Screening and genomics laboratories spin microplates to settle liquid, clear bubbles and draw samples through filters. On an automated line this is often the step that still needs a person. They need a bench centrifuge for two microplates that a robot can use unattended: the robot sets a plate down on an open place, and the machine takes it in, spins it and brings it back.

The robots can only lower a plate from above, and their grippers need free space around it. Staff teach positions by hand. They must also be able to reach a plate when power and air are off. Plates are open and may be full, so spills happen; surfaces are wiped with 70% ethanol. The room is not chilled.

Plates follow the ANSI/SLAS footprint, 127.76 x 85.48 mm. Their short sides are 122.5 to 124.5 mm apart 8 mm above the base. The bench offers 100 to 240 V through a lead for a C14 inlet, air at 5 to 6 bar in 6 mm tube, and an RS-232 line.

| Need | Target or limit |
|---|---|
| Yearly volume | 200 |
| Load | 2 plates, each up to 42 mm high and 200 g |
| Acceleration 3.5 mm above the plate's underside | at least 850 g |
| Time to full speed | at most 10 s |
| Difference between plates | 8 g tolerated |
| Plate's underside at hand-over | at most 100 mm above bench |
| Free space round it, from 10 mm above its underside | 50 mm |
| Width x depth x height, without leads | 370 x 800 x 280 mm |
| Mass | 30 kg |
| Spill held | 400 mL |
| Hand force, power and air off | 20 N to push the loading mechanism clear of the chamber; 25 N to open the chamber |
| Safety | IEC 61010-1 and 61010-2-020 |
| Factory cost | $6,000 each; $15,000 for all tooling |

**Design reasoning**

Heights are above the bench.

**1. Speed and radius**

Open, full wells must stay upright at rest and face outward at speed, so each plate rides in a swinging bucket. Plates fixed on edge would spill.

The pivots are 70 mm from the axis and the bucket floor 30 mm below them, so the floor swings out to a radius of 100 mm. At 3,000 rpm (314 rad/s) the acceleration 3.5 mm above it is 314² x 0.0965 / 9.81 = 970 g. A 130 mm radius would allow a slower motor, but it widens the 328 mm body by about 50 mm, past the 370 mm limit.

A 0.49 kg bucket with its centre at 93 mm pulls 4.5 kN, and a 200 g plate up to 2.0 kN. The rotor must carry 6.5 kN at each bucket.

**2. The motor hangs above the rotor**

With the motor below, the stack is base 5, room 5, motor 70, mounting face 6, room 5 and bucket tray 8: 99 mm, before any chamber floor. That uses up the hand-over height and puts a shaft hole under every spill. With the motor overhead, the bucket floor is at 88.2 mm and the chamber floor is closed.

A motor standing on a flat plate over its rubber mounts would bring the machine to about 284 mm. A cup lowers the motor's face 37 mm through the deck and keeps the height near 247 mm.

**3. A loader in front**

Inside a bucket, only 10 mm separates the plate from each hanger, so the robot cannot reach in with its 50 mm of clearance. A loader beside the body would break the width limit. It therefore stands in front, with its stage level with the bucket floor.

- The head travels 200 mm fore and aft and 40 mm vertically. At its lowest, its top is at 90 mm, out of the robot's way.
- Four rubber pads grip the short sides 8 mm above the base. Each finger closes 3.5 mm, which squeezes each pad 0.75 mm on a 123.5 mm plate. At about 10 N/mm that is 15 N a side. On a 124.5 mm plate it would be 25 N, which may stall the motor. Staff therefore enter the length of each plate type, measured 8 mm above its base, and on those over 123.5 mm there the loader closes each finger only 3.0 mm, which brings this to 15 N. No plate gets less than 5 N.
- The fore-and-aft screw is 6 mm with a 12 mm lead, so a hand can drive it backwards. A 2 mm lead would lock at a friction of 0.2. The vertical screw has that 2 mm lead because it must hold the head up.
- If power fails while the head grips a plate in the bucket, the bucket's tabs hold the plate back. A 2 mm hex driver with a 60 mm blade, packed with the machine, then turns the vertical screw through a 5 mm hole in the head cover. Six turns lift the plate 12 mm, over the tabs and the stage's 8 mm pins. A lowered head with open fingers needs the driver too: its underside, at 92.7 mm, would strike those pins, whose tips are at 96.2 mm. Head and full plate weigh 6.6 N, which takes about 6 N mm at the screw; with some 10 N mm for the motor's detent, that is about 2 N on a 20 mm handle. A 3 mm socket would break into the screw's thread.
- Heights are taught with the same driver, because a push on the head doesn't turn that screw. Staff set the height with the motor's current off, then take the driver out and their hands away before they restart the loader. It opens its fingers, raises the head 10 mm, draws it back and counts the steps down to its home sensor.

**4. A bucket that stands still**

The servo's encoder brings a bucket to the door, but the bucket can still swing when a plate lands off centre. An air cylinder pushes a cone into a notch on the hanger. The cone catches within 6 mm, and its shoulder holds the bucket level. Before a spin it withdraws wholly into the deck.

**5. Rotor and drive**

The rotor is an H of 7075 aluminium with 18 x 30 mm arms. Each pin carries 3.25 kN, 17 mm inside the arm's middle. At the 14 mm pin seat, 16 mm of height remains: 3,250 x 17 / (16 x 18² / 6) + 3,250 / 288 = 75 MPa, against a yield of about 460 in 30 mm plate. Local peaks are estimated at about 150 MPa, still to be tested.

The inertia is about 0.023 kg m². A 400 W servo gives 1.27 N m, so run-up takes 0.023 x 314 / 1.27 = 5.7 s before air drag. A 200 W motor would need over 11 s.

Four butyl mounts of 6 N/mm carry about 4.5 kg, which puts resonance near 700 rpm. The cup has 5 mm of room all round.

**6. Stopping a thrown bucket**

A loaded bucket weighs 0.69 kg and leaves at about 29 m/s with 300 J. A 4 mm stainless ring, two door posts, the base, the deck and the door enclose it.

The door is 5 mm wear steel. Taking 1,200 MPa, it folds at 4 x (75.5 x 5² / 4 x 1,200) / 168 = 13.5 kN and absorbs 300 J in about 22 mm. Mild steel would need over 100 mm. The door's ends reach 12 mm behind the posts' lips.

**7. A door that opens without air**

A 10 mm rodless cylinder lifts the door 73 mm with 43 N at 5.5 bar. Its seal drags an estimated 0.2 N per mm of circumference, and twice that at the start. With 6.4 N of weight that makes 19 N by hand. A 16 mm cylinder would need about 27 N, over the limit.

A sprung bolt holds the door shut. A rod through a 7 mm hole pushes it back, and a recess takes a fingertip. The door and bolt switches feed the amplifier's safe-torque-off inputs.

**8. Spills**

Silicone seals the ring to the base. The lowest screw holes in the ring start 16.7 mm above the floor: π x 149² x 16.7 = 1.16 L. Drains in the buckets lead spills there.

**9. Mass and cost**

The 8 mm base and top plates are aluminium, about 3 kg each. In steel the pair would add over 11 kg and break the mass limit.

Three injection moulds for the loader's covers would use up the tooling money, so these are vacuum-cast polyurethane. One door-post extrusion serves both sides, turned over.

**Making**

- Milled aluminium: bases, deck, top plate, rotor, buckets, brackets, carriage, column, head frame, fingers, door frame. Pockets open to one side, and inside corners are round.
- Turned: motor cup, hub, pins, plinth posts and round pillars. Pivot pins are hardened and ground.
- Laser-cut: door, with a milled recess; ring, rolled and seam-welded; front and rear covers, skirts and rear panel, bent with one radius each.
- Acetal, milled: door guides and screw bearing.
- Moulded: rubber pads.
- Bought: servo and amplifier, steppers with screws, ball rails, air cylinders, valves, rubber mounts, power supply, mains inlet, sensors.

**Assembly**

1. Fit plinth posts and rail to the loader base.
2. Build carriage, column and head aside; fit them, then the drive, skirts, board, side covers, stage and head cover.
3. On the centrifuge base fit pillars, door posts and ring; pour the seal; add the door unit.
4. Build the deck with motor, cup, rotor and buckets. Press the dowels into the loose hub first, to spare the motor's bearings. Lower the deck on.
5. Fit supply, amplifier and rear panel; wire and pipe.
6. Bolt the centrifuge to the plinth posts; add covers and top plate.

**Check against the brief**

The model below still lacks the changes this text asks for: slot band, skirt, plug for the driver's hole, and the loader's supply and data. All of them hold up its release.

| Target | Verdict |
|---|---|
| 200 a year | not shown: the processes suit small runs, but machining hours and the number of casting moulds are to be worked out |
| Two plates, 42 mm, 200 g | met in height: a carried plate passes the opening with 13 mm above it; 200 g to be tested: the weakest grip, 5 N a side, needs a friction of 0.2 before any jolt, the rotor's peaks are estimated, and the buckets' stress is to be worked out |
| 850 g | met: 970 g |
| 10 s | to be tested: 5.7 s plus air drag |
| 8 g difference | to be tested: about 1 mm of whirl estimated in 5 mm of room |
| Hand-over at 100 mm | met: 88.2 mm |
| 50 mm free | met with the head at its lowest: 57 mm to the centrifuge |
| 370 x 800 x 280 mm | met: 334 x 722 x 247 mm over screw heads and sockets |
| 30 kg | met: 25 kg |
| 400 mL | met in the chamber by volume, 1.16 L, seal to be leak-tested; missed at the stage, where a spill drips into the loader's open slot: a band moving with the carriage must close it and drain into a 400 mL tray; room and drag to be worked out; a spill on the head can also run through the driver's hole to the vertical motor, so a rubber plug at most 3 mm deep must close it |
| 20 N and 25 N | to be tested: 16 N, before the slot band's drag, and 19 N estimated; a head lowered into the bucket, with or without a plate, is first raised with the hex driver, at about 2 N |
| 70% ethanol | to be tested on the paint, cast polyurethane and rubber pads |
| Room not chilled | not shown: how far air drag and the motor over the closed chamber warm plates and drive is to be worked out and measured |
| IEC 61010 | missed under the raised head, where a finger can be nipped until the skirt closes the gap; the head also comes within about 6 mm of the housing, over the opening's lower edge, and air shuts the door, so their forces on a finger must be worked out and limited; otherwise to be tested; containment is a hand sum until a burst test |
| Cost, tooling | not costed: parts, assembly and tooling must be priced before release; cast covers, shared extrusion and bought drives serve them |

**Trade-offs accepted**

- An open finger passes the bucket's hanger with 1 mm to spare, and its pads pass the plate's base with 0.6 mm, or 0.3 mm when the plate lies against a tab, so teaching must be careful, and the loader's tolerances are still to be added up.
- A bucket leaves through the door with 1 mm each side.
- If well greased, the vertical screw relies partly on its motor's detent to hold the head. Even without friction, head and plate turn it with only 2 N mm, against some 10.
- The driver's hole in the head cover is still open and must get its plug before release; until then the head must be wiped with a damp cloth, never sprayed.

**To change before release**

- With the head raised, about 18 mm of the vertical screw is exposed. A sliding skirt under the head cover must close this gap, where the descending head could nip a finger; its room in the slot has to be worked out.
- The loader has its own serial socket and needs an outside 24 V supply, so the bench must provide a second data line and a mains adapter. It offers neither, so the need to run from the bench's connections is missed: the machine's own 24 V supply and controller must serve the loader, and the supply's size has to be worked out.

design.py (build123d, millimetres) builds the pieces and their assembly, and ends with product, the parts list, where each made piece names the folder of its shop programs. Its other words: bodies: what moves as one, the first standing still; joins: how the copies of a body hold; joints: a tree, each at 0 in the pose drawn; stops: copies that meet at the end of a range; loops: pins that close a linkage; couples: gears, screws, belts and cables; springs: their two ends; order: each copy with the way it comes from, and how far; show: about six seconds of the product at work; along: threaded on before the wire is fixed; bends: pressed aside as the other moves; yearly: how many are made in a year; spec: the ratings, loads, sizes and flows of such a product; harnesses: wires and cables with their ends, holds and runs, cut to length. Part 1 of 3:

FILE: design.py
"""Automated two-plate microplate centrifuge on its three-axis plate loader."""
from collections import namedtuple
from math import asin, cos, degrees, radians, sin, sqrt

from build123d import *

UP, DOWN, RIGHT, LEFT, BACK, FRONT = (0, 0, 1), (0, 0, -1), (1, 0, 0), (-1, 0, 0), (0, 1, 0), (0, -1, 0)
CUT, SIDES = Mode.SUBTRACT, (1, -1)

# Housing
HALF, DEPTH, FACE, CORNER, CORNER_R = 164, 457, 108, 80, 25
PLINTH, PLATE, ROOF, SKIN, SEAM, SEAM_GAP, ROOF_BEVEL = 42, 8, 236, 1.5, 229, 1, 1
FLOOR = PLINTH + PLATE
EDGE_BREAK = 0.3  # on cut edges that a hand meets: drawn on covers and skirts, left to the programs on both bases and the top plate
BODY = [(FACE, 0, CORNER_R), (HALF, CORNER, CORNER_R), (HALF, DEPTH - CORNER, CORNER_R), (FACE, DEPTH, CORNER_R)]
WINDOW_X, WINDOW_Z, WINDOW_R = 83, (86.6, 155.6), 8
PILLAR, PILLAR_THREAD, PILLAR_AT, COVER_SCREW_Z = 12, 16, [(151, 90), (151, 376)], 144
DECK_PILLAR_AT = [(HALF - 2 * SKIN - PILLAR / 2, 217)]
LAP_Y, LAP_Z, ROOF_POCKET = (SEAM - 20, SEAM + 20), (FLOOR + 3, ROOF - 3), 4
POST_D, POST_AT = 16, [(140, 76), (140, 350)]
PANEL_X, PANEL_T, PANEL_FOOT, PANEL_TOP = 70, 3, 22, 232
PANEL_Y = DEPTH - SKIN - PANEL_T
INLET_AT, SERIAL_AT, AIR_AT = (30, PANEL_Y + PANEL_T, 195), (-28, PANEL_Y + PANEL_T, 212), (-28, PANEL_Y + PANEL_T, 186)
BOND_AT, JACK_POSTS = (0, PANEL_Y, 172), [(SERIAL_AT[0] + s * 12.5, SERIAL_AT[1] + 1, SERIAL_AT[2]) for s in SIDES]
PANEL_WINDOW, VENTS = (110, 64, 195), [(x, z) for x in range(76, 93, 8) for z in (90, 195)]

# Mains switch: at each pole a sprung plunger in the rocker tips a contact blade over centre
ROCKER_Y, ROCKER_TILT, POLE_PITCH, STEM_L, SPRING_L = 14, 9, 7, 8.5, 5
PLUNGER_D, PLUNGER_REACH, CRADLE_H, CONTACT_ARM, CONTACT_W = 2.4, 10, 5, 7, 3.8
THROW, CRADLE_Z = PLUNGER_REACH * sin(radians(ROCKER_TILT)), -PLUNGER_REACH * cos(radians(ROCKER_TILT))
CONTACT_TILT = degrees(asin(THROW / CRADLE_H))
FULCRUM_Z, POLES = CRADLE_Z - CRADLE_H * cos(radians(CONTACT_TILT)), [ROCKER_Y + s * POLE_PITCH / 2 for s in SIDES]

# Chamber and rotor
AXIS_Y, GUARD_R, GUARD_T, SILL, GATE_X, GROOVE, GROOVE_PLAY, DECK = 168, 153, 4, 84, 100, 3, 2.5, 174
DECK_TOP, GUARD_Z = DECK + PLATE, (FLOOR - GROOVE, DECK + GROOVE - 0.4)  # the pillars and door posts alone set the deck's height
NEST_X, NEST_Y, NEST_Z, TAB_T, TAB_H, TAB_X, LEAD_IN = 64.2, 43.1, 88.2, 2.6, 3.6, (38, 58), 1.5  # SBS nest, 128.4 x 86.2
SWING_R, DROP, TRAY_T, HANGER_X, HANGER_T, HANGER_TOP, HANGER_BEVEL = 70, 30, 8, 74, 8, 27, 3.5
HOOK_Y, CROWN_Y, HOOK_LIFT, HOOK_MOUTH, NOTCH = (-33, 34.5), (-42, 43), 9.5, 16, 7  # the hook opens toward the hub, and widens over its pin
PIVOT_Z, JOURNAL, COLLAR, END_FLOAT, UNDERCUT, PIN_WASHER = NEST_Z + DROP, 14, 18, 0.15, 0.5, 2
ARM_X, ARM_T, ROTOR_H, HUB_D, HUB_PLAY, HUB_SEAT, DOWEL_R = 86, 18, 30, 30, 0.03, 4, 11
ROTOR_TOP, PIVOTS = PIVOT_Z + ROTOR_H / 2, (AXIS_Y - SWING_R, AXIS_Y + SWING_R)
SHAFT, SHAFT_END, SHOULDER, KEY, MOTOR_Z, MOTOR_D, MOTOR_L, PILOT = 14, 134, 158, 5, 166, 80, 70, 50
CUP_D, CUP_WALL, CUP_T, CUP_ROOM, FLANGE_D, BUFFER, BUFFER_END, BUFFER_R = 90, 4, 6, 5, 142, 15, 1.5, 62
CUP_TOP = DECK_TOP + BUFFER + CUP_T
INDEX_AT, INDEX_STROKE, INDEX_W, INDEX_L, LOCK_D = (HANGER_X + 3, AXIS_Y - SWING_R), 35, 29, 57, 22

# Door
DOOR_X, DOOR_Y, DOOR_T, DOOR_Z, DOOR_LIFT = 96, 9, 5, (83, 158.5), 73
RECESS_X, RECESS_W, RECESS_TOP, RECESS_DEEP = 64, 15, 102, 3.5
BOLT_X, BOLT_Z, BOLT_D, BOLT_STROKE, RELEASE_D = -89, 163, 6, 8, 7
OPENING, DOOR_LEG, BOLT_TIP, BOLT_BODY = WINDOW_X + 1, FLOOR + 3, DOOR_Y - 1, (BOLT_Z - 7, BOLT_Z + 16)
GUIDE_X, GUIDE_Y, GUIDE_Z, GUIDE_FLANGE, PLAY = (92.5, 98.2), (7.2, 16), (FLOOR, 232), 2.5, 0.4
FRAME_Y, FRAME_X = (16, 22), 106.5
JAMB_X, JAMB_Y, JAMB_ANGLE, JAMB_AT = (107, 132), (2, 7), 50, [(116, 29), (122, 48)]  # the door posts, whose lips keep the door in a burst
RAM_X, RAM_Y, RAM_Z, RAM_FOOT, LINK_X, LINK_D, LINK_L = 95, 34, (97, 131), 20, 88, 6, 12
RAM_BORE, SEAL_BORE, SEAL_CORD, PIPE_Y, PIPE_D = 10, 7.5, 1.5, RAM_Y - 8.5, 3  # the piston's O-ring, and the pipe that feeds the lower end
LINK_Z, JAMB_MID, JAMB_RUN_OUT = sum(RAM_Z) / 2, (FLOOR + DECK) / 2, 3.5

# Loader base, side covers and stage
LIP, LUG, EAR, STEP, STEP_X, SIDE_SCREW_Z = 5, 12, 9, 8, 43.5, 9
NOSE, NOSE_X, NOSE_FACE, NOSE_CORNER, SLOT_X, WALL = -257, 89, 67, -238, 33, 2.5
EAR_Y, EAR_R, PAD_X, PAD_Y, PAD_Z = 25, 16, 102, -118, 7
STAGE_Y, STAGE_X, STAGE_Z, BRACKET_Y, PIN_D, STUD = -100, (42, 52), 83, (-73, -50), 4, 3
STAGE_MID, BRACKET_MID, STAGE_PITCH, STOP_Y, STOP_H = sum(STAGE_X) / 2, sum(BRACKET_Y) / 2, 7.5, (-66, -58), 6
STAGE_PINS = [(STAGE_MID, STAGE_Y + s * (NEST_Y + PIN_D / 2)) for s in SIDES]

# Loader axes
Rail = namedtuple("Rail", "w h pitch screw sink top gap block_w block_l along across deep")
MINI_12, MINI_9, MINI_7 = Rail(12, 8, 25, 3, 4.5, 13, 3, 27, 34.7, 15, 20, 3.5), Rail(9, 6.5, 20, 3, 3.5, 10, 2, 20, 28.9, 10, 15, 3), Rail(7, 4.8, 15, 2, 2.3, 8, 1.5, 17, 22.5, 8, 12, 2.5)
TRANSFER = INDEX_AT[1] - STAGE_Y  # from the stage to the bucket
REACH, LIFT, GRIP = TRANSFER + 2, (-22, 18), 6
Y_LEAD, Z_LEAD, GRIP_LEAD, GRIP_PILOT, ENCODER_L = 12, 2, 1, (15, 1.5), 12
STATOR_BORE, STATOR_Z, AIR_GAP = 20, (-26, -7), 0.1  # inside the Y motor
Z_KEY, KEY_HOLE = 2, 5  # a hex driver turns the Z screw through the head cover
Y_RAIL_X, Y_RAIL_Y, Y_RAIL_L, Y_BLOCK = -18, -80, 240, -180
Y_SCREW_X, Y_SCREW_Z, Y_NUT = -52, 23.5, (-176, -168)
Y_MOUNT = (Y_NUT[1] + REACH, Y_NUT[1] + REACH + 8)
Y_BEARING = (Y_NUT[0] - 10, Y_NUT[0] - 2)
FOOT, WEB, SHELF, Z_SCREW = (LIP + MINI_12.top, 22), (-209, -203), (34, 38), (9, -227.5)
COLUMN_X, COLUMN_Y, COLUMN_Z, Z_RAIL_Y, Z_RAIL_L, Z_STOP = (-27, -23), (-249, -201.5), (14, 86.5), -233, 69, 83
Y_SCREW_L, Z_SCREW_L = Y_MOUNT[1] - Y_BEARING[1] - 0.5, COLUMN_Z[1] - SHELF[0]
Z_BLOCK, ARM_Z, LEG_X = Z_STOP - LIFT[1] - MINI_9.block_l / 2, SHELF[1] - LIFT[0], COLUMN_X[1] + MINI_9.top
GRIP_Y, GRIP_Z, GRIP_RAIL_X, GRIP_RAIL_Y, GRIP_RAIL_L, MOUNT_X = -175, 99, 40, -195, 38, (14, 19)
Y_HOME, Z_HOME, GRIP_HOME = (-24, -250, 10), (Z_SCREW[0], -235), (57, -208)  # they sense the column's foot, the Z screw's tip and the right block's end
GRIP_BLOCK, GRIP_NUT = GRIP_RAIL_X + (GRIP_RAIL_L - MINI_7.block_l) / 2, MOUNT_X[1] + GRIP + 2

# Gripper head
HEAD_TOP, WING_Z, SHROUD_Z, HEAD_FLOOR = 112, 87, 38.5, 91
WING_X, WING_Y, SHROUD_X, SHROUD_Y, WING_ROOT = 76, (-208, -157), 30, (-252, -207), -243
BLADE_X, BLADE_TOP, BLADE_TIP, PAD_H = (68, 73), 94, -74, 3.5
PADS = [(BLADE_X[0], STAGE_Y + s * 20, (WING_Z + BLADE_TOP) / 2) for s in SIDES]

# Electrical units and boards (middle, length, width)
Board = namedtuple("Board", "at l w holes")
CONTROLLER = Board((-62, 292, DECK_TOP + 6), 110, 76, [(x, y) for x in (-50, 50) for y in (-33, 33)])
LOADER_BOARD = Board((56, 394, LIP + 6), 80, 120, [(x, y) for x in (-35, 35) for y in (-55, 36)])
JUNCTION = Board((32, -169, FOOT[1] + 3), 64, 34, [(-27, 12), (27, 12)])
BOARD_T, LOADER_SERIAL_X, LOADER_LOOP_X, LOADER_POWER_X = 1.6, 44, 71, 88
SUPPLY_AT, AMP_AT, VALVES_AT, EARTH_AT = (76, 374, FLOOR), (-72, 374, FLOOR), (62, 300, DECK_TOP), (0, 345, FLOOR)
SUPPLY_HOLES, PASSAGE_AT = [(-29, 0, 0), (26, 0, 0)], (-84, 424, FLOOR)
TRACK_X, HEAD_LANE, TIE_H = 52, 22, 3  # where the flat cable and the head's wires run
Tie = namedtuple("Tie", "on at normal along bundle")
TIES = {
    "board": Tie("Loader base-1", (5, 290, LIP), UP, FRONT, 4.4), "fork": Tie("Loader base-1", (-10, 150, LIP), UP, FRONT, 4.4),
    **{f"lane {k}": Tie("Loader base-1", (-74, 90 - 130 * k, LIP), UP, FRONT, 2) for k in range(3)},
    "shelf": Tie("Carriage-1", (HEAD_LANE, -214, SHELF[1]), UP, FRONT, 3.8), "head": Tie("Head frame-1", (HEAD_LANE, -215, HEAD_FLOOR), UP, BACK, 3.8),
    "floor": Tie("Rear panel-1", (2, 436, FLOOR + PANEL_T), UP, FRONT, 7.6), "panel": Tie("Rear panel-1", (10, PANEL_Y, 120), FRONT, DOWN, 7.6),
    "deck": Tie("Deck-1", (14, 330, DECK_TOP), UP, BACK, 3.2), "hoses": Tie("Deck-1", (98, 180, DECK_TOP), UP, FRONT, 9.6),
    "hose rear": Tie("Deck-1", (-50, 240, DECK_TOP), UP, LEFT, 4), "hose left": Tie("Deck-1", (BOLT_X, 160, DECK_TOP), UP, FRONT, 4),
    "left": Tie("Deck-1", (-112, 205, DECK_TOP), UP, FRONT, 4), "left front": Tie("Deck-1", (-112, 90, DECK_TOP), UP, FRONT, 4),
    "front left": Tie("Deck-1", (-50, 66, DECK_TOP), UP, RIGHT, 3.6), "front right": Tie("Deck-1", (40, 66, DECK_TOP), UP, RIGHT, 3.6),
    "plinth": Tie("Loader base-1", (-45, 415, LIP), UP, RIGHT, 3.2), "passage": Tie("Amplifier-1", (PASSAGE_AT[0], AMP_AT[1] + 32, FLOOR + 40), BACK, DOWN, 3.2),
}
FLAT_CLIPS = [(TRACK_X, y, LIP) for y in (290, 165, 40, -85)]


def coils(axis):
    return [f"{axis}_{end}" for end in ("A1", "A2", "B1", "B2")]


# The pins of the boards' plugs
SWITCHES = ["DOOR_SHUT", "DOOR_OPEN", "LOCK_UP", "LOCK_DOWN", "BOLT_OUT"]
SWITCH_NETS, VALVE_NETS = [net for s in SWITCHES for net in ("+5V", s)], ["+24V", "OPEN_VALVE", "BOLT_VALVE", "LOCK_VALVE", "SHUT_VALVE", "+5V", "AIR_OK"]
SERIAL_PINS = {2: "TX232", 3: "RX232", 5: "GND"}  # TIA-574 on a D-sub 9
SHAKE_NETS, INTERLOCK_NETS, COUNT_NETS = ["+5V", "SHAKE", "GND"], ["GND", "CLEAR", "Y_HOME"], ["+5V", "GND", "COUNT_A", "COUNT_B"]
AMP_NETS = ["STEP", "DIR", "ENABLE", "GND", "+5V", "STILL", "ENC_A", "ENC_B", "INDEX", "DOOR_SHUT>STO1", "BOLT_OUT>STO2"]
FLAT_CABLE_NETS = [*coils("Z"), *coils("G"), "Z_HOME", "G_HOME", "+24V", "PLATE", "GND", "GND"][::-1]
HEAD_NETS = [*coils("G"), "+24V", "Z_HOME", "+24V", "G_HOME", "+24V", "PLATE", "GND"]


def both(points):
    return [(s * p[0], *p[1:]) for s in SIDES for p in points]


def whole(half):
    """An outline from its right half."""
    return half + [(-p[0], *p[1:]) for p in half[::-1]]


def at_z(points, z):
    return [(x, y, z) for x, y in points]


def grid(centre, u, v):
    return [tuple(Vector(centre) + Vector(u) * a / 2 + Vector(v) * b / 2) for a in SIDES for b in SIDES]


def ring(r, z):
    return [(r * cos(radians(a)), AXIS_Y + r * sin(radians(a)), z) for a in range(45, 360, 90)]


def at_jamb(r, along=0):
    """A point on the radius where the guard meets the right door post, or so far along the tangent."""
    a = radians(JAMB_ANGLE)
    return r * sin(a) + along * cos(a), AXIS_Y - r * cos(a) + along * sin(a)


def rail_holes(rail, length):
    n = int((length - 8) // rail.pitch)
    return [(k - n / 2) * rail.pitch for k in range(n + 1)]


def board_holes(board, z):
    return [(board.at[0] + x, board.at[1] + y, board.at[2] + z) for x, y in board.holes]


# Screws: standard, thread, length, the way the head faces, and where each head bears
Fix = namedtuple("Fix", "kind d length way seats")
CAP, FLAT, BUTTON = "ISO4762", "ISO10642", "ISO7380"
SENSOR_PITCH = 7.5
GUARD_SEATS = both([(*at_jamb(GUARD_R - GUARD_T - 0.1), JAMB_MID + s * 42) for s in SIDES])
INWARD = both([(-sin(radians(JAMB_ANGLE)), cos(radians(JAMB_ANGLE)), 0)])
FIX = {
    "post": Fix(FLAT, 6, 16, DOWN, at_z(both(POST_AT), 0)),
    "skirt right": Fix(BUTTON, 3, 8, RIGHT, [(HALF, y, SIDE_SCREW_Z) for y in (117, 217, 317)]),
    "skirt left": Fix(BUTTON, 3, 8, LEFT, [(-HALF, y, SIDE_SCREW_Z) for y in (117, 217, 317)]),
    "skirt rear": Fix(BUTTON, 3, 8, BACK, both([(8, DEPTH, SIDE_SCREW_Z)])),
    "nose": Fix(FLAT, 3, 8, FRONT, both([(53, NOSE, SIDE_SCREW_Z)])),
    "nose right": Fix(FLAT, 3, 8, RIGHT, [(NOSE_X, -8, SIDE_SCREW_Z)]),
    "nose left": Fix(FLAT, 3, 8, LEFT, [(-NOSE_X, -8, SIDE_SCREW_Z)]),
    "bracket": Fix(CAP, 3, 10, UP, both([(97, BRACKET_MID, PAD_Z + 4)])),
    "stage": Fix(FLAT, 3, 12, UP, both([(STAGE_MID, BRACKET_MID - k * STAGE_PITCH, NEST_Z) for k in (0, 1)])),
    "y rail": Fix(CAP, 3, 8, UP, [(Y_RAIL_X, Y_RAIL_Y + k, LIP + MINI_12.h - MINI_12.sink) for k in rail_holes(MINI_12, Y_RAIL_L)]),
    "y block": Fix(CAP, 3, 6, UP, grid((Y_RAIL_X, Y_BLOCK, FOOT[0] + 3), (MINI_12.across, 0, 0), (0, MINI_12.along, 0))),
    "y mount": Fix(FLAT, 3, 10, DOWN, [(Y_SCREW_X + s * 7, sum(Y_MOUNT) / 2, 0) for s in SIDES]),
    "y bearing": Fix(FLAT, 3, 12, DOWN, [(Y_SCREW_X + s * 4.5, sum(Y_BEARING) / 2, 0) for s in SIDES]),
    "y motor": Fix(FLAT, 3, 12, FRONT, grid((Y_SCREW_X, Y_MOUNT[0], Y_SCREW_Z), (26, 0, 0), (0, 0, 26))),
    "y home": Fix(CAP, 2, 10, FRONT, [(Y_HOME[0] + s * SENSOR_PITCH / 2, *Y_HOME[1:]) for s in SIDES]),
    "z motor": Fix(FLAT, 3, 8, UP, grid((*Z_SCREW, SHELF[1]), (26, 0, 0), (0, 26, 0))),
    "column": Fix(FLAT, 3, 10, LEFT, [(COLUMN_X[0], sum(WEB) / 2, z) for z in (22, 34)]),
    "z rail": Fix(CAP, 3, 6, RIGHT, [(COLUMN_X[1] + MINI_9.h - MINI_9.sink, Z_RAIL_Y, Z_STOP - Z_RAIL_L / 2 + k) for k in rail_holes(MINI_9, Z_RAIL_L)]),
    "z block": Fix(FLAT, 3, 6, RIGHT, grid((LEG_X + 3.5, Z_RAIL_Y, Z_BLOCK), (0, MINI_9.across, 0), (0, 0, MINI_9.along))),
    "head": Fix(FLAT, 3, 10, UP, [(LEG_X + 5, y, HEAD_FLOOR) for y in (-239, -211)]),
    "grip rail": Fix(CAP, 2, 6, UP, both([(GRIP_RAIL_X + k, GRIP_RAIL_Y, HEAD_FLOOR + MINI_7.h - MINI_7.sink) for k in rail_holes(MINI_7, GRIP_RAIL_L)[::2]])),
    "finger": Fix(CAP, 2, 6, UP, both(grid((GRIP_BLOCK, GRIP_RAIL_Y, GRIP_Z + 4), (MINI_7.along, 0, 0), (0, MINI_7.across, 0)))),
    "grip motor right": Fix(CAP, 2, 8, RIGHT, [(MOUNT_X[1], GRIP_Y + s * 8, GRIP_Z + 8) for s in SIDES]),
    "grip motor left": Fix(CAP, 2, 8, LEFT, [(-MOUNT_X[1], GRIP_Y + s * 8, GRIP_Z + 8) for s in SIDES]),
    "grip mount": Fix(CAP, 2, 8, DOWN, both([(MOUNT_X[0] + 2.8, GRIP_Y + s * 8.5, WING_Z) for s in SIDES])),
    "z home": Fix(CAP, 2, 8, UP, [(Z_HOME[0] + s * SENSOR_PITCH / 2, Z_HOME[1], HEAD_FLOOR + 5) for s in SIDES]),
    "grip home": Fix(CAP, 2, 8, UP, [(GRIP_HOME[0] + s * SENSOR_PITCH / 2, GRIP_HOME[1], HEAD_FLOOR + 5) for s in SIDES]),
    "plate sensor": Fix(CAP, 2, 8, DOWN, [(s * SENSOR_PITCH / 2, -156, WING_Z - 3) for s in SIDES]),
    "head cover": Fix(FLAT, 3, 8, UP, both([(12, -195, HEAD_TOP)])),
    "junction": Fix(CAP, 3, 8, UP, board_holes(JUNCTION, BOARD_T)),
    "loader board": Fix(CAP, 3, 12, UP, board_holes(LOADER_BOARD, BOARD_T)),
    "mount": Fix(FLAT, 6, 30, UP, at_z(both(POST_AT), FLOOR)),
    "pillar": Fix(FLAT, 6, 20, DOWN, at_z(both(PILLAR_AT + DECK_PILLAR_AT + JAMB_AT), PLINTH)),
    "deck": Fix(CAP, 6, 20, UP, at_z(both(DECK_PILLAR_AT + JAMB_AT), DECK_TOP)),
    "guard right": Fix(BUTTON, 6, 16, INWARD[0], GUARD_SEATS[:2]),
    "guard left": Fix(BUTTON, 6, 16, INWARD[1], GUARD_SEATS[2:]),
    "top": Fix(BUTTON, 6, 20, UP, at_z(both(PILLAR_AT), ROOF + PLATE)),
    "motor": Fix(CAP, 5, 12, DOWN, ring(32.5, MOTOR_Z - CUP_T)),  # IEC face flange FT65
    "cup": Fix(CAP, 4, 10, UP, ring(BUFFER_R, CUP_TOP)),
    "imbalance": Fix(CAP, 2, 10, UP, [(s * SENSOR_PITCH / 2, AXIS_Y + 58, CUP_TOP + 5) for s in SIDES]),
    "rotor": Fix(CAP, 5, 40, DOWN, [(0, AXIS_Y, ROTOR_TOP - ROTOR_H - PIN_WASHER)]),
    "pivot right": Fix(BUTTON, 5, 12, RIGHT, [(ARM_X + ARM_T + PIN_WASHER, AXIS_Y + s * SWING_R, PIVOT_Z) for s in SIDES]),
    "pivot left": Fix(BUTTON, 5, 12, LEFT, [(-ARM_X - ARM_T - PIN_WASHER, AXIS_Y + s * SWING_R, PIVOT_Z) for s in SIDES]),
    "index": Fix(CAP, 3, 60, UP, grid((*INDEX_AT, DECK_TOP + INDEX_L - 4), (20, 0, 0), (0, 20, 0))[::3]),
    "frame": Fix(FLAT, 4, 16, FRONT, both([(x, FRAME_Y[0], DECK + PLATE / 2) for x in (22, 66)])),
    "frame foot": Fix(FLAT, 3, 16, DOWN, both([((OPENING + FRAME_X) / 2, sum(FRAME_Y) / 2, PLINTH)])),
    "guide": Fix(FLAT, 3, 8, FRONT, both([(102.6, FRAME_Y[0] - GUIDE_FLANGE, sum(GUIDE_Z) / 2 + k * 52) for k in (-1.5, -0.5, 0.5, 1.5)])),
    "ram": Fix(CAP, 3, 25, BACK, [(RAM_X + s * 5, FRAME_Y[1] + RAM_FOOT, z) for s in SIDES for z in (RAM_Z[0] - 6, RAM_Z[1] + DOOR_LIFT + 6)]),
    "link": Fix(CAP, 3, 16, FRONT, [(LINK_X, FRAME_Y[1] + 1 - LINK_L, LINK_Z)]),
    "bolt": Fix(CAP, 3, 30, BACK, [(BOLT_X + s * 6, FRAME_Y[1] + 25, BOLT_Z + 8) for s in SIDES]),
    "panel": Fix(CAP, 4, 10, UP, both([(55, PANEL_Y - 14, FLOOR + PANEL_T)])),
    "panel earth": Fix(BUTTON, 4, 10, BACK, [(BOND_AT[0], PANEL_Y + PANEL_T, BOND_AT[2])]),
    "supply": Fix(FLAT, 3, 12, DOWN, [(SUPPLY_AT[0] + x, SUPPLY_AT[1], PLINTH) for x, *_ in SUPPLY_HOLES]),
    "amplifier": Fix(CAP, 4, 10, UP, grid((*AMP_AT[:2], FLOOR + 3), (100, 0, 0), (0, 76, 0))),
    "valves": Fix(CAP, 3, 25, UP, [(VALVES_AT[0] + s * 30, VALVES_AT[1], DECK_TOP + 18) for s in SIDES]),
    "controller": Fix(CAP, 3, 12, UP, board_holes(CONTROLLER, BOARD_T)),
    "earth": Fix(CAP, 4, 8, UP, [(*EARTH_AT[:2], FLOOR + 0.8)]),
    "cover right": Fix(BUTTON, 4, 10, RIGHT, [(HALF + 0.8, DECK_PILLAR_AT[0][1], COVER_SCREW_Z)]),
    "cover left": Fix(BUTTON, 4, 10, LEFT, [(-HALF - 0.8, DECK_PILLAR_AT[0][1], COVER_SCREW_Z)]),
    "cover rear": Fix(BUTTON, 4, 10, BACK, both([(62, DEPTH + 0.8, COVER_SCREW_Z)])),
}
CLEARANCE = {2: 2.4, 3: 3.4, 4: 4.5, 5: 5.5, 6: 6.6}


# Features
def outline(points):
    """A face through (u, v) or (u, v, corner radius)."""
    face = Face(Wire.make_polygon([p[:2] for p in points]))
    for p in points:
        if len(p) > 2:
            face = face.fillet_2d(p[2], [min(face.vertices(), key=lambda v: (Vector(v) - Vector(p[:2])).length)])
    return face


def prism(points, span, along="z", mode=Mode.ADD):
    """An outline in (x, y), (y, z) or (x, z), extruded over a span of the third axis."""
    plane, way = {"z": (Plane.XY, UP), "x": (Plane.YZ, RIGHT), "y": (Plane.XZ, BACK)}[along]
    face = outline(points) if isinstance(points, list) else points
    extrude(Pos(Vector(way) * min(span)) * (plane * face), abs(span[1] - span[0]), dir=way, mode=mode)


def box(u, v, span, r=0, along="z", mode=Mode.ADD):
    prism([(a, b, r) if r else (a, b) for a, b in ((u[0], v[0]), (u[1], v[0]), (u[1], v[1]), (u[0], v[1]))], span, along, mode)


def about(middle, size):
    return middle - size / 2, middle + size / 2


def rods(points, way, d, length, mode=Mode.ADD):
    with Locations(*[Plane(p, z_dir=way) for p in points]):
        Cylinder(d / 2, length, align=(Align.CENTER, Align.CENTER, Align.MIN), mode=mode)


def holes(points, way, d, depth):
    rods(points, way, d, depth, CUT)


def countersinks(seats, way, d):
    with Locations(*[Plane(p, z_dir=way) for p in seats]):
        Cone(1.12 * d, d / 2, 0.62 * d, align=(Align.CENTER, Align.CENTER, Align.MIN), mode=CUT)


def cleared(*names, extra=0):
    """Clearance holes, countersunk for flat heads."""
    for f in map(FIX.get, names):
        holes(f.seats, -Vector(f.way), CLEARANCE[f.d] + extra, f.length)
        if f.kind == FLAT:
            countersinks(f.seats, -Vector(f.way), f.d)


def tapped(*names, beyond=2.5):
    for f in map(FIX.get, names):
        holes(f.seats, -Vector(f.way), f.d, f.length + beyond)


def turned(profile, y=0):
    """A profile in (radius, z), revolved."""
    revolve(Pos(0, y) * (Plane.XZ * outline(profile)), Axis((0, y, 0), UP))


def inset(face, by):
    return Face(face.outer_wire().offset_2d(-by))


def skin(span):
    """The eight-sided sheet wall."""
    prism(whole(BODY), span)
    prism(inset(outline(whole(BODY)), SKIN), span, mode=CUT)


def break_edges(wall):
    """All cut edges on the outside of a sheet wall."""
    rim = outline(whole(BODY)).outer_wire()
    outside = [e for f in wall.faces() if rim.distance_to((f.center().X, f.center().Y, 0)) < 0.01 for e in f.edges()]
    chamfer([e for e in outside if outside.count(e) == 1], EDGE_BREAK)


def nest_tab(side, face, thickness, floor, height):
    """The section of a wall that locates a plate, with its lead-in."""
    return [(side * (face + u), floor + v) for u, v in ((0, 0), (thickness, 0), (thickness, height), (LEAD_IN, height), (0, height - LEAD_IN))]


def handed(part, side):
    return part if side > 0 else mirror(part, Plane.YZ)


# Loader: base, covers and stage
def make_loader_base():
    slope = (HALF - FACE) / CORNER
    ear_x = FACE + slope * EAR_Y
    half = [(NOSE_FACE, NOSE, 4), (NOSE_X, NOSE_CORNER, 4), (NOSE_X, PAD_Y, 4), (PAD_X, PAD_Y, 6), (PAD_X, (PAD_X - FACE) / slope, 10), (ear_x, EAR_Y, 10),
            (HALF, EAR_Y, EAR_R), (HALF, DEPTH - EAR_Y, EAR_R), (ear_x, DEPTH - EAR_Y, 10), BODY[3]]
    ear = [(ear_x + 0.5, EAR_Y), (HALF, EAR_Y, EAR_R), (HALF, 72), (FACE + slope * 72 + 0.5, 72)]
    with BuildPart() as p:
        prism(whole(half), (0, LIP))
        box((-STEP_X, STEP_X), (NOSE, NOSE + WALL), (LIP, STEP))
        box((-31, -17), (-245, -239), (LIP, LUG))  # carries the Y home sensor
        for s in SIDES:
            prism([(s * x, *rest) for x, *rest in ear], (LIP, EAR))
            prism([(s * x, DEPTH - y, *r) for x, y, *r in ear], (LIP, EAR))
            pad = s * (NOSE_X + 0.5), s * PAD_X
            prism([(pad[0], PAD_Y + 1), (pad[1], PAD_Y + 1, 6), (pad[1], -14, 3), (pad[0], -14)], (LIP, EAR))
            box(pad, about(BRACKET_MID, BRACKET_Y[1] - BRACKET_Y[0] + 0.1), (PAD_Z, EAR), mode=CUT)
        for name, wall in (("nose", WALL), ("nose right", WALL), ("nose left", WALL), ("skirt right", SKIN), ("skirt left", SKIN), ("skirt rear", SKIN)):
            for seat in FIX[name].seats:
                middle = Vector(seat) - Vector(FIX[name].way) * (wall + 5)
                box(about(middle.X, 10), about(middle.Y, 10), (LIP, LUG), 1)
            tapped(name, beyond=5)
        rods(board_holes(LOADER_BOARD, 0), DOWN, 7, LOADER_BOARD.at[2] - LIP)
        bolts = at_z(both([(HALF - EAR_R, EAR_Y + 12), (HALF - EAR_R, DEPTH - EAR_Y - 12)]), EAR)  # M6 bench bolts
        holes(bolts, DOWN, CLEARANCE[6], EAR)
        countersinks(bolts, DOWN, 6)
        holes(both([(96, y, 0) for y in (PAD_Y + 9, -24)]), UP, 5.5, LUG)
        cleared("post", "y mount", "y bearing")
        tapped("bracket", "y rail", "y home", "loader board")
    return p.part


def make_plinth_post():
    with BuildPart() as p:
        Cylinder(POST_D / 2, PLINTH - LIP, align=(Align.CENTER, Align.CENTER, Align.MIN))
        Hole(3)
    return p.part


SKIRT_START = NOSE_X + 0.3
LOADER_PORTS = [(LOADER_SERIAL_X, LOADER_BOARD.at[2] + 8.5, 32, 16), *[(x, LOADER_BOARD.at[2] + 8, 12, 14) for x in (LOADER_LOOP_X, LOADER_POWER_X)]]  # serial line, safety loop and an outside 24 V supply: x, z, width, height


def make_skirt(side):
    with BuildPart() as p:
        skin((LIP, PLINTH - 0.3))
        box((-HALF, SEAM_GAP / 2), (0, DEPTH), (0, PLINTH), mode=CUT)
        box((0, SKIRT_START), (0, SKIN), (0, PLINTH), mode=CUT)
        cleared("skirt right", "skirt rear", extra=0.8)  # oversize, for the scatter of the bends
        for x, z, w, h in LOADER_PORTS * (side > 0):
            box(about(x, w), about(z, h), (DEPTH - SKIN, DEPTH), 1.5, "y", CUT)
        break_edges(p)
    return handed(p.part, side)


def make_side_cover(side):
    plan = outline([(SLOT_X, NOSE, 4), (NOSE_FACE, NOSE, 4), (NOSE_X, NOSE_CORNER, 4), (NOSE_X, 10), (SLOT_X, 10)])
    with BuildPart() as p:
        prism(plan, (LIP, PLINTH - 0.3))
        fillet(p.faces().sort_by(Axis.Z)[-1].edges(), 2)
        prism(inset(plan, WALL), (LIP, PLINTH - 0.3 - WALL), mode=CUT)
        box((0, HALF), (-0.3, 10), (0, PLINTH), mode=CUT)
        box((NOSE + 6, 10), (0, 31), (SLOT_X, SLOT_X + WALL), 3, "x", CUT)  # the carriage's arms pass under
        box((0, STEP_X + 0.3), (NOSE, NOSE + 10), (LIP, STEP + 0.3), mode=CUT)
        cleared("nose", "nose right")
    return handed(p.part, side)


def make_stage_bracket():
    inner, seat = NOSE_X + 1.5, FIX["bracket"].seats[0][2]
    with BuildPart() as p:
        prism([(inner, PAD_Z), (PAD_X, PAD_Z), (PAD_X, 46, 14), (STAGE_X[1], 63, 4), (STAGE_X[1], STAGE_Z), (STAGE_X[0], STAGE_Z), (STAGE_X[0], 59, 4), (inner, 43.5, 3)], BRACKET_Y, "y")
        prism([(BRACKET_MID + u, z, 1.6) for u, z in ((-5.5, seat), (5.5, seat), (5.5, 16), (0, 38), (-5.5, 16))], (inner + 2.5, PAD_X), "x", CUT)  # teardrop recess
        cleared("bracket")
        holes([(STAGE_MID, BRACKET_MID + k * STAGE_PITCH, STAGE_Z) for k in (-1, 0, 1)], DOWN, 3, 9)  # three, so that it serves on either side
    return p.part


def make_stage_rail(side):
    (x0, x1), (y0, y1), tip = STAGE_X, about(STAGE_Y, 98), NEST_X + 3
    with BuildPart() as p:
        prism([(x0, y0, 2), (x1, y0, 2), (x1, STOP_Y[0], 3), (tip, STOP_Y[0]), (tip, STOP_Y[1]), (x1, STOP_Y[1], 3), (x1, y1, 2), (x0, y1, 2)], (STAGE_Z, NEST_Z))
        prism(nest_tab(1, NEST_X, tip - NEST_X, NEST_Z, STOP_H), STOP_Y, "y")  # side stop of the SBS footprint
        holes(at_z(STAGE_PINS, NEST_Z), DOWN, STUD, NEST_Z - STAGE_Z)
        cleared("stage")
    return handed(p.part, side)


PRESSED_STUD = [(STUD / 2 - 0.2, -4.5), (STUD / 2 + 0.01, -4), (STUD / 2 + 0.01, 0)]
STAGE_PIN_TIP = [(PIN_D / 2, 0), (PIN_D / 2, 3.5), (0.5, 8)]


def make_turned(profile):
    with BuildPart() as p:
        turned([(0, profile[0][1]), *profile, (0, profile[-1][1])])
    return p.part


def make_stage_pin():
    return make_turned(PRESSED_STUD + STAGE_PIN_TIP)


def make_pad():
    """A rubber point of about 10 N/mm, so that all four bear on any SBS plate."""
    return make_turned([(STUD / 2 - 0.08, -4), (STUD / 2 - 0.03, 0), (3, 0), (1.5, PAD_H)])


# Loader: axes
def make_y_mount():
    with BuildPart() as p:
        box(about(Y_SCREW_X, 36), (LIP, PLINTH - 0.5), Y_MOUNT, along="y")
        holes([(Y_SCREW_X, Y_MOUNT[1], Y_SCREW_Z)], FRONT, 22.2, 3)
        holes([(Y_SCREW_X, Y_MOUNT[1], Y_SCREW_Z)], FRONT, 8.5, 8)
        cleared("y motor")
        tapped("y mount", beyond=1.5)
    return p.part


def make_screw_bearing():
    with BuildPart() as p:
        box(about(Y_SCREW_X, 17), (LIP, 31), Y_BEARING, along="y")
        holes([(Y_SCREW_X, Y_BEARING[0], Y_SCREW_Z)], BACK, 4.1, 8)
        tapped("y bearing")
    return p.part


def make_carriage():
    lug, right, (x, y, _) = about(Y_SCREW_X, 17), Z_SCREW[0] + 18, JUNCTION.at
    (_, far), (near, rear) = about(x, JUNCTION.l), about(y, JUNCTION.w)
    with BuildPart() as p:
        prism([(COLUMN_X[1], WEB[0]), (right, WEB[0]), (right, near, 4), (far, near, 3), (far, rear, 3), (-32, rear, 3), (-32, Y_NUT[1], 4), (lug[0], Y_NUT[1]),
               (lug[0], Y_NUT[0]), (-32, Y_NUT[0], 4), (-32, -196, 3), (COLUMN_X[1], -196, 4)], FOOT)
        box(lug, Y_NUT, about(Y_SCREW_Z, 17))
        box((COLUMN_X[1], right), WEB, (FOOT[1], SHELF[0]))
        edge = Z_SCREW[0] - 17.5
        prism([(COLUMN_X[1], WEB[1]), (COLUMN_X[1], WEB[0]), (edge, WEB[0], 4), (edge, -245), (right, -245), (right, WEB[1])], SHELF)
        rods(board_holes(JUNCTION, 0), DOWN, 7, JUNCTION.at[2] - FOOT[1])
        box((0, 14), (-200, -190), FOOT, 4, mode=CUT)  # for the Z motor's leads
        holes([(*Z_SCREW, SHELF[1])], DOWN, 22.2, 4)
        holes([(Y_SCREW_X, Y_NUT[0], Y_SCREW_Z)], BACK, 10, 8)  # M10 x 1 for the nut
        holes(FIX["y block"].seats, UP, 6.5, 2)
        cleared("y block", "z motor")
        tapped("column", "junction")
    return p.part


def make_column():
    with BuildPart() as p:
        box(COLUMN_X, COLUMN_Y, COLUMN_Z)
        box((COLUMN_X[1], COLUMN_X[1] + 5), COLUMN_Y, (Z_STOP, COLUMN_Z[1]))  # upper stop
        box((COLUMN_X[0], COLUMN_X[1] + 3), (WEB[0] - 3, WEB[1] + 3), (FOOT[1], SHELF[1]))
        box((COLUMN_X[1], 0), (WEB[0] - 0.01, WEB[1] + 0.01), (FOOT[1], SHELF[1]), mode=CUT)  # this groove squares it on the carriage's web
        cleared("column")
        tapped("z rail")
    return p.part


def make_lift_arm():
    y = Z_RAIL_Y - 12, -205
    with BuildPart() as p:
        prism([(y[0], Z_BLOCK - 10), (Z_RAIL_Y + 12, Z_BLOCK - 10), (Z_RAIL_Y + 12, ARM_Z, 6.5), (y[1], ARM_Z), (y[1], WING_Z), (y[0], WING_Z)], (LEG_X, LEG_X + 3.5), "x")
        box((LEG_X, LEG_X + 10), y, (ARM_Z, WING_Z))
        box((LEG_X, Z_SCREW[0] + 8), about(Z_SCREW[1], 16), (ARM_Z, ARM_Z + 6))
        holes([(*Z_SCREW, ARM_Z)], UP, 10, 8)  # M10 x 1 for the nut
        cleared("z block")
        tapped("head")
    return p.part


def make_head_frame():
    half = [(17, -246, 3), (17, -220, 4), (52, -220, 3), (66, -208, 3), (66, -182, 3), (61, -176, 6), (61, -150, 3)]
    left = [(-61, -150, 3), (-61, -176, 6), (-66, -182, 3), (-66, -206, 3), (-32, -206, 1.5), (-32, -200.5, 3), (LEG_X - 0.5, -200.5, 3), (LEG_X - 0.5, -246, 3)]
    end = GRIP_RAIL_X + GRIP_RAIL_L / 2
    with BuildPart() as p:
        prism(half + left, (WING_Z, HEAD_FLOOR))
        prism(whole([(25, -163, 2), (39, -157.5, 2), (39, -150)]), (HEAD_FLOOR, HEAD_TOP - 0.5))  # shows in the cover's notch
        for s in SIDES:
            box((s * end, s * (end + 5)), about(GRIP_RAIL_Y, 14), (HEAD_FLOOR, HEAD_FLOOR + 5))  # stop of the open finger
        rods([(x, y, HEAD_FLOOR) for x, y, _ in FIX["head cover"].seats], UP, 7, HEAD_TOP - WALL - HEAD_FLOOR)
        box(about(0, 2 * MOUNT_X[0] + 0.4), about(GRIP_Y, 24), (GRIP_Z - 10.5, HEAD_FLOOR), 2.6, mode=CUT)
        holes([(*Z_SCREW, WING_Z), (0, -203, WING_Z)], UP, 8.5, 4)
        cleared("head", "grip mount")
        tapped("grip rail", "z home", "grip home", "plate sensor", "head cover")
    return p.part


def make_grip_mount():
    with BuildPart() as p:
        box(MOUNT_X, about(GRIP_Y, 22), (HEAD_FLOOR, GRIP_Z + 10))
        holes([(MOUNT_X[0], GRIP_Y, GRIP_Z)], RIGHT, GRIP_PILOT[0] + 0.05, GRIP_PILOT[1] + 0.1)  # NEMA 8 pilot
        holes([(MOUNT_X[0], GRIP_Y, GRIP_Z)], RIGHT, 5.5, MOUNT_X[1] - MOUNT_X[0])
        cleared("grip motor right")
        tapped("grip mount", beyond=1.5)
    return p.part


def make_finger(side):
    nut, rear = (GRIP_NUT, GRIP_NUT + 17), GRIP_Y + 7
    with BuildPart() as p:
        prism([(nut[0], rear), (nut[0], GRIP_Y - 7), (38, GRIP_Y - 7, 4), (38, -204, 2), (58, -204, 3), (BLADE_X[1], -180, 3), (BLADE_X[1], -160), (BLADE_X[0], -160), (BLADE_X[0], rear, 4)], (GRIP_Z, GRIP_Z + 4))
        box(nut, about(GRIP_Y, 14), about(GRIP_Z, 14))
        prism([(-172, WING_Z), (BLADE_TIP, WING_Z, 1.5), (BLADE_TIP, BLADE_TOP, 1.5), (-146, BLADE_TOP, 5), (-146, HEAD_TOP - 4), (-172, HEAD_TOP - 4)], BLADE_X, "x")
        holes([(nut[0], GRIP_Y, GRIP_Z)], RIGHT, 8, 12.5)  # M8 x 1 for the nut
        holes(PADS, RIGHT, STUD, 5)
        cleared("finger")
    return handed(p.part, side)


def make_head_cover():
    rear = WING_Y[1]
    plan = outline(whole([(SHROUD_X, SHROUD_Y[0], 4), (SHROUD_X, WING_ROOT, 2), (WING_X, WING_Y[0], 4), (WING_X, rear + 10)]))
    shroud = outline(whole([(SHROUD_X, SHROUD_Y[0], 4), (SHROUD_X, rear)]))
    with BuildPart() as p:
        prism(plan, (WING_Z, HEAD_TOP))
        fillet(p.faces().sort_by(Axis.Z)[-1].edges(), 1.5)
        prism(inset(plan, 2), (WING_Z, HEAD_TOP - WALL), mode=CUT)
        prism(whole([(SHROUD_X, SHROUD_Y[0], 4), (SHROUD_X, SHROUD_Y[1])]), (SHROUD_Z, WING_Z))
        prism(inset(shroud, 2), (SHROUD_Z, WING_Z), mode=CUT)
        prism(whole([(27, -163.5), (41, rear), (HALF, rear), (HALF, 0)]), (WING_Z, HEAD_TOP), mode=CUT)
        holes([(-WING_X, -166, GRIP_Z)], RIGHT, 5, 3)
        holes([(*Z_SCREW, HEAD_TOP)], DOWN, KEY_HOLE, WALL)
        cleared("head cover")
    return p.part


# Centrifuge: housing
def make_centrifuge_base():
    groove = make_tube(2 * (GUARD_R + GROOVE_PLAY), 2 * (GUARD_R - GUARD_T - GROOVE_PLAY), GROOVE)  # takes the guard as it comes off the rolls
    with BuildPart() as p:
        prism(whole(BODY), (PLINTH, FLOOR))
        add(Pos(0, AXIS_Y, GUARD_Z[0]) * groove, mode=CUT)
        holes([PASSAGE_AT], DOWN, 10, PLATE)  # for the interlock lead to the loader
        cleared("mount", "pillar", "frame foot", "supply")
        tapped("panel", "amplifier", "earth")
    return p.part


def make_top_plate():
    with BuildPart() as p:
        prism(whole(BODY), (ROOF, ROOF + PLATE))
        chamfer(p.faces().sort_by(Axis.Z)[-1].edges(), ROOF_BEVEL)
        holes([(0, AXIS_Y, ROOF)], UP, MOTOR_D + 2 * CUP_ROOM, ROOF_POCKET)  # over the motor
        holes([(*INDEX_AT, ROOF)], UP, 1.5 * INDEX_W, ROOF_POCKET)  # over the bucket lock
        cleared("top")
    return p.part


def make_front_cover():
    with BuildPart() as p:
        skin((FLOOR, ROOF - 0.3))
        box((-HALF, HALF), (SEAM, DEPTH), (0, ROOF), mode=CUT)
        box((-WINDOW_X, WINDOW_X), WINDOW_Z, (0, SKIN), WINDOW_R, "y", CUT)
        holes([(BOLT_X, 0, BOLT_Z)], BACK, RELEASE_D, SKIN)
        cleared("cover right", "cover left")
        break_edges(p)
    return p.part


def make_rear_cover():
    w, h, z = PANEL_WINDOW
    with BuildPart() as p:
        skin((FLOOR, ROOF - 0.3))
        box((-HALF, HALF), (0, SEAM + SEAM_GAP), (0, ROOF), mode=CUT)
        box(about(0, w), about(z, h), (DEPTH - SKIN, DEPTH), 4, "y", CUT)
        for x, z in both(VENTS):
            box(about(x, 3), about(z, 50), (DEPTH - SKIN, DEPTH), 1, "y", CUT)
        cleared("cover rear")
        break_edges(p)
    return p.part


def make_cover_lap():
    """Spot-welded inside a wing of the rear cover; the front cover's side screw clamps it."""
    with BuildPart() as p:
        box(LAP_Y, LAP_Z, (HALF - 2 * SKIN, HALF - SKIN), 3, "x")
        cleared("cover right", extra=2)
    return p.part


PANEL_PORTS = [(INLET_AT[0], INLET_AT[2], 27.5, 47.5), (SERIAL_AT[0], SERIAL_AT[2], 19.6, 11.4)]
AIR_HOLE, CLINCH_HOLE, CLINCH_AT = 14.2, 5.4, [(x, PANEL_Y, z) for x, _, z in FIX["cover rear"].seats]


def make_rear_panel():
    y, t = PANEL_Y, PANEL_T
    with BuildPart() as p:
        prism([(y - PANEL_FOOT, FLOOR), (y + t, FLOOR, 2 * t), (y + t, PANEL_TOP), (y, PANEL_TOP), (y, FLOOR + t, t), (y - PANEL_FOOT, FLOOR + t)], (-PANEL_X, PANEL_X), "x")
        for x, z, w, h in PANEL_PORTS:
            box(about(x, w), about(z, h), (y, y + t), 1, "y", CUT)
        holes([AIR_AT], FRONT, AIR_HOLE, t)
        cleared("panel")
        holes(CLINCH_AT, BACK, CLINCH_HOLE, t)
        holes(JACK_POSTS, FRONT, 3, 1 + t)
        tapped("panel earth")
    return p.part


def make_top_pillar():
    with BuildPart() as p:
        rods([(0, 0, 0)], UP, PILLAR, ROOF - FLOOR)
        holes([(0, 0, 0), (0, 0, ROOF - FLOOR - PILLAR_THREAD)], UP, 6, PILLAR_THREAD)
    return p.part


def make_deck_pillar():
    with BuildPart() as p:
        box(about(0, PILLAR), about(0, PILLAR), (0, DECK - FLOOR))
        holes([(0, 0, 0), (0, 0, DECK - FLOOR - PILLAR_THREAD)], UP, 6, PILLAR_THREAD)
        holes([(PILLAR / 2, 0, COVER_SCREW_Z - FLOOR)], LEFT, 4, PILLAR)
    return p.part


GATE_ANGLE = degrees(asin(GATE_X / GUARD_R))


def make_guard():
    gate = AXIS_Y - 2 * sqrt(GUARD_R**2 - GATE_X**2)
    with BuildPart() as p:
        rods([(0, AXIS_Y, GUARD_Z[0])], UP, 2 * GUARD_R, GUARD_Z[1] - GUARD_Z[0])
        holes([(0, AXIS_Y, 0)], UP, 2 * (GUARD_R - GUARD_T), ROOF)
        prism([(0, AXIS_Y), (-2 * GATE_X, gate), (2 * GATE_X, gate)], (SILL, ROOF), mode=CUT)
        cleared("guard right", "guard left")
    return p.part


def make_guard_seal():
    """Poured flush with the floor: base and guard make a bowl of over a litre."""
    return make_tube(2 * (GUARD_R - GUARD_T), 2 * (GUARD_R - GUARD_T - GROOVE_PLAY), GROOVE)


def jamb_outline():
    """The lip before the door, the cover's corner, the seat on the guard, and the room for the door's guide."""
    (inner, outer), (front, lip), slope = JAMB_X, JAMB_Y, (HALF - FACE) / CORNER
    corner = FACE - front * (sqrt(1 + slope**2) - slope)
    seat = [at_jamb(GUARD_R, (x - at_jamb(GUARD_R)[0]) / cos(radians(JAMB_ANGLE))) for x in (outer - 9, inner)]
    return outline([(OPENING, front, 1), (corner, front, CORNER_R - front), (outer, front + (outer - corner) / slope, 6), (outer, seat[0][1], 3), (*seat[0], 2), (*seat[1], 2),
                    (inner, FRAME_Y[0] - GUIDE_FLANGE - 0.5, 0.5), (GUIDE_X[1] + 0.5, lip, 0.5), (OPENING, lip, 1)])


def make_door_post():
    """Closes the chamber from the guard to the door; turned over, it serves on the left."""
    with BuildPart() as p:
        prism(jamb_outline(), (FLOOR, DECK))
        holes(at_z(JAMB_AT, FLOOR) + at_z(JAMB_AT, DECK - PILLAR_THREAD), UP, 6, PILLAR_THREAD)
        holes([(-BOLT_X, 0, z) for z in (BOLT_Z, 2 * JAMB_MID - BOLT_Z)], BACK, RELEASE_D, DOOR_Y)
        tapped("guard right", beyond=JAMB_RUN_OUT)
    return p.part

def make_deck():
    front, side = FRAME_Y[1], HALF - 2 * SKIN - 0.5
    half = [(78, front, 2), (78, 52, 4.5), (JAMB_X[0], 52, 4.5), (JAMB_X[0], front, 2), (119, front, 3), (143, 56, 10), (143, 98, 10), (side, 131, 10), (side, 235, 10), (125, 336, 10)]
    groove = SlotArc(CenterArc((0, AXIS_Y), GUARD_R - GUARD_T / 2, GATE_ANGLE - 93, 366 - 2 * GATE_ANGLE), GUARD_T + 2 * GROOVE_PLAY)  # for the guard's rim
    with BuildPart() as p:
        prism(whole(half), (DECK, DECK_TOP))
        prism(groove.face(), (DECK, DECK + GROOVE), mode=CUT)
        holes([(0, AXIS_Y, DECK)], UP, CUP_D + 2 * CUP_ROOM, PLATE)
        holes([(*INDEX_AT, DECK)], UP, LOCK_D + 0.6, PLATE)
        holes(ring(BUFFER_R, DECK), UP, 4, PLATE)
        cleared("deck")
        tapped("frame", "index")
        tapped("valves", "controller", beyond=4)
    return p.part


# Centrifuge: door
def door_outline():
    """Two legs lengthen its guidance, and the slider's pin floats in a slot."""
    plate = outline(whole([(OPENING, DOOR_Z[0], 2), (OPENING, DOOR_LEG, 2), (DOOR_X, DOOR_LEG, 2), (DOOR_X, DOOR_Z[1], 2)]))
    return (plate - Pos(LINK_X, LINK_Z) * SlotOverall(LINK_D + 2, LINK_D + 0.3)).face()


def make_door():
    plate, (x0, x1) = door_outline(), about(RECESS_X, RECESS_W)
    with BuildPart() as p:
        prism(plate, (DOOR_Y, DOOR_Y + DOOR_T), "y")
        prism([(x0, DOOR_Z[0]), (x1, DOOR_Z[0]), (x1, RECESS_TOP, 7), (x0, RECESS_TOP, 7)], (DOOR_Y, DOOR_Y + RECESS_DEEP), "y", CUT)  # finger recess
    return p.part


def make_door_guide():
    with BuildPart() as p:
        box(GUIDE_X, GUIDE_Y, GUIDE_Z)
        box((GUIDE_X[1], FRAME_X), (GUIDE_Y[1] - GUIDE_FLANGE, GUIDE_Y[1]), GUIDE_Z)
        box((GUIDE_X[0], DOOR_X + PLAY), about(DOOR_Y + DOOR_T / 2, DOOR_T + PLAY), GUIDE_Z, mode=CUT)
        cleared("guide")
    return p.part


LINTEL, LINK_SLOT = WINDOW_Z[1] + 0.4, (LINK_Z - 7, LINK_Z + DOOR_LIFT + 7)
FRAME_OUTLINE = [(-FRAME_X, FLOOR), (-OPENING, FLOOR), (-OPENING, LINTEL, 3), (OPENING, LINTEL, 3), (OPENING, LINK_SLOT[1], 3), (LINK_X + 4, LINK_SLOT[1], 3), (LINK_X + 4, LINK_SLOT[0], 3),
                 (OPENING, LINK_SLOT[0], 3), (OPENING, FLOOR), (FRAME_X, FLOOR), (FRAME_X, GUIDE_Z[1], 3), (-FRAME_X, GUIDE_Z[1], 3)]


def make_door_frame():
    with BuildPart() as p:
        prism(FRAME_OUTLINE, FRAME_Y, "y")
        holes([(BOLT_X, FRAME_Y[0], BOLT_Z)], BACK, BOLT_D + 0.2, 6)
        cleared("frame")
        tapped("frame foot", "guide", "ram", "bolt")
    return p.part


# Centrifuge: drive
CUP_OUTSIDE = [(CUP_D / 2, MOTOR_Z - CUP_T), (CUP_D / 2, CUP_TOP - CUP_T), (FLANGE_D / 2, CUP_TOP - CUP_T), (FLANGE_D / 2, CUP_TOP)]
CUP_INSIDE = [(CUP_D / 2 - CUP_WALL, CUP_TOP), (CUP_D / 2 - CUP_WALL, MOTOR_Z), (PILOT / 2 + 0.02, MOTOR_Z), (PILOT / 2 + 0.02, MOTOR_Z - CUP_T)]


def make_motor_cup():
    with BuildPart() as p:
        turned(CUP_OUTSIDE + CUP_INSIDE, AXIS_Y)
        cleared("motor", "cup")
        tapped("imbalance")
    return p.part


DOWELS, KEYWAY = [(0, s * DOWEL_R, ROTOR_TOP - HUB_SEAT) for s in SIDES], SHAFT / 2 + 2.3


def make_hub():
    low = ROTOR_TOP - HUB_SEAT
    with BuildPart() as p:
        rods([(0, 0, low)], UP, HUB_D - HUB_PLAY, SHOULDER - low)
        holes([(0, 0, low)], UP, SHAFT, SHOULDER - low)
        box((0, KEYWAY), about(0, KEY), (low, SHOULDER), mode=CUT)  # DIN 6885 keyway
        holes(DOWELS, UP, 3, 7)
    return p.part


PIN_SEATS = both([(ARM_X, s * SWING_R, PIVOT_Z) for s in SIDES])


def make_rotor():
    inner, outer, end, low = ARM_X, ARM_X + ARM_T, SWING_R + 17, ROTOR_TOP - ROTOR_H
    quarter = [(10, 20, 16), (26, 10, 20), (inner, 10, 10), (inner, end, 2), (outer, end, 3)]
    with BuildPart() as p:
        prism(whole(quarter + [(x, -y, r) for x, y, r in quarter[::-1]]), (low, ROTOR_TOP))
        for s in SIDES:  # lightening pockets
            box(about(s * (inner + outer) / 2, 8.5), (-54, 54), (PIVOT_Z, ROTOR_TOP), 4.1, mode=CUT)
            box((s * 24, s * 86), about(0, 8.5), (PIVOT_Z, ROTOR_TOP), 4.1, mode=CUT)
        holes([(0, 0, ROTOR_TOP)], DOWN, HUB_D, HUB_SEAT)
        holes([(0, 0, low)], UP, CLEARANCE[5], ROTOR_H)
        holes(DOWELS, DOWN, 3.2, 7)  # the hub's spigot alone centres it; the dowels only drive
        holes([(-outer, s * SWING_R, PIVOT_Z) for s in SIDES], RIGHT, JOURNAL, 2 * outer)
    return p.part
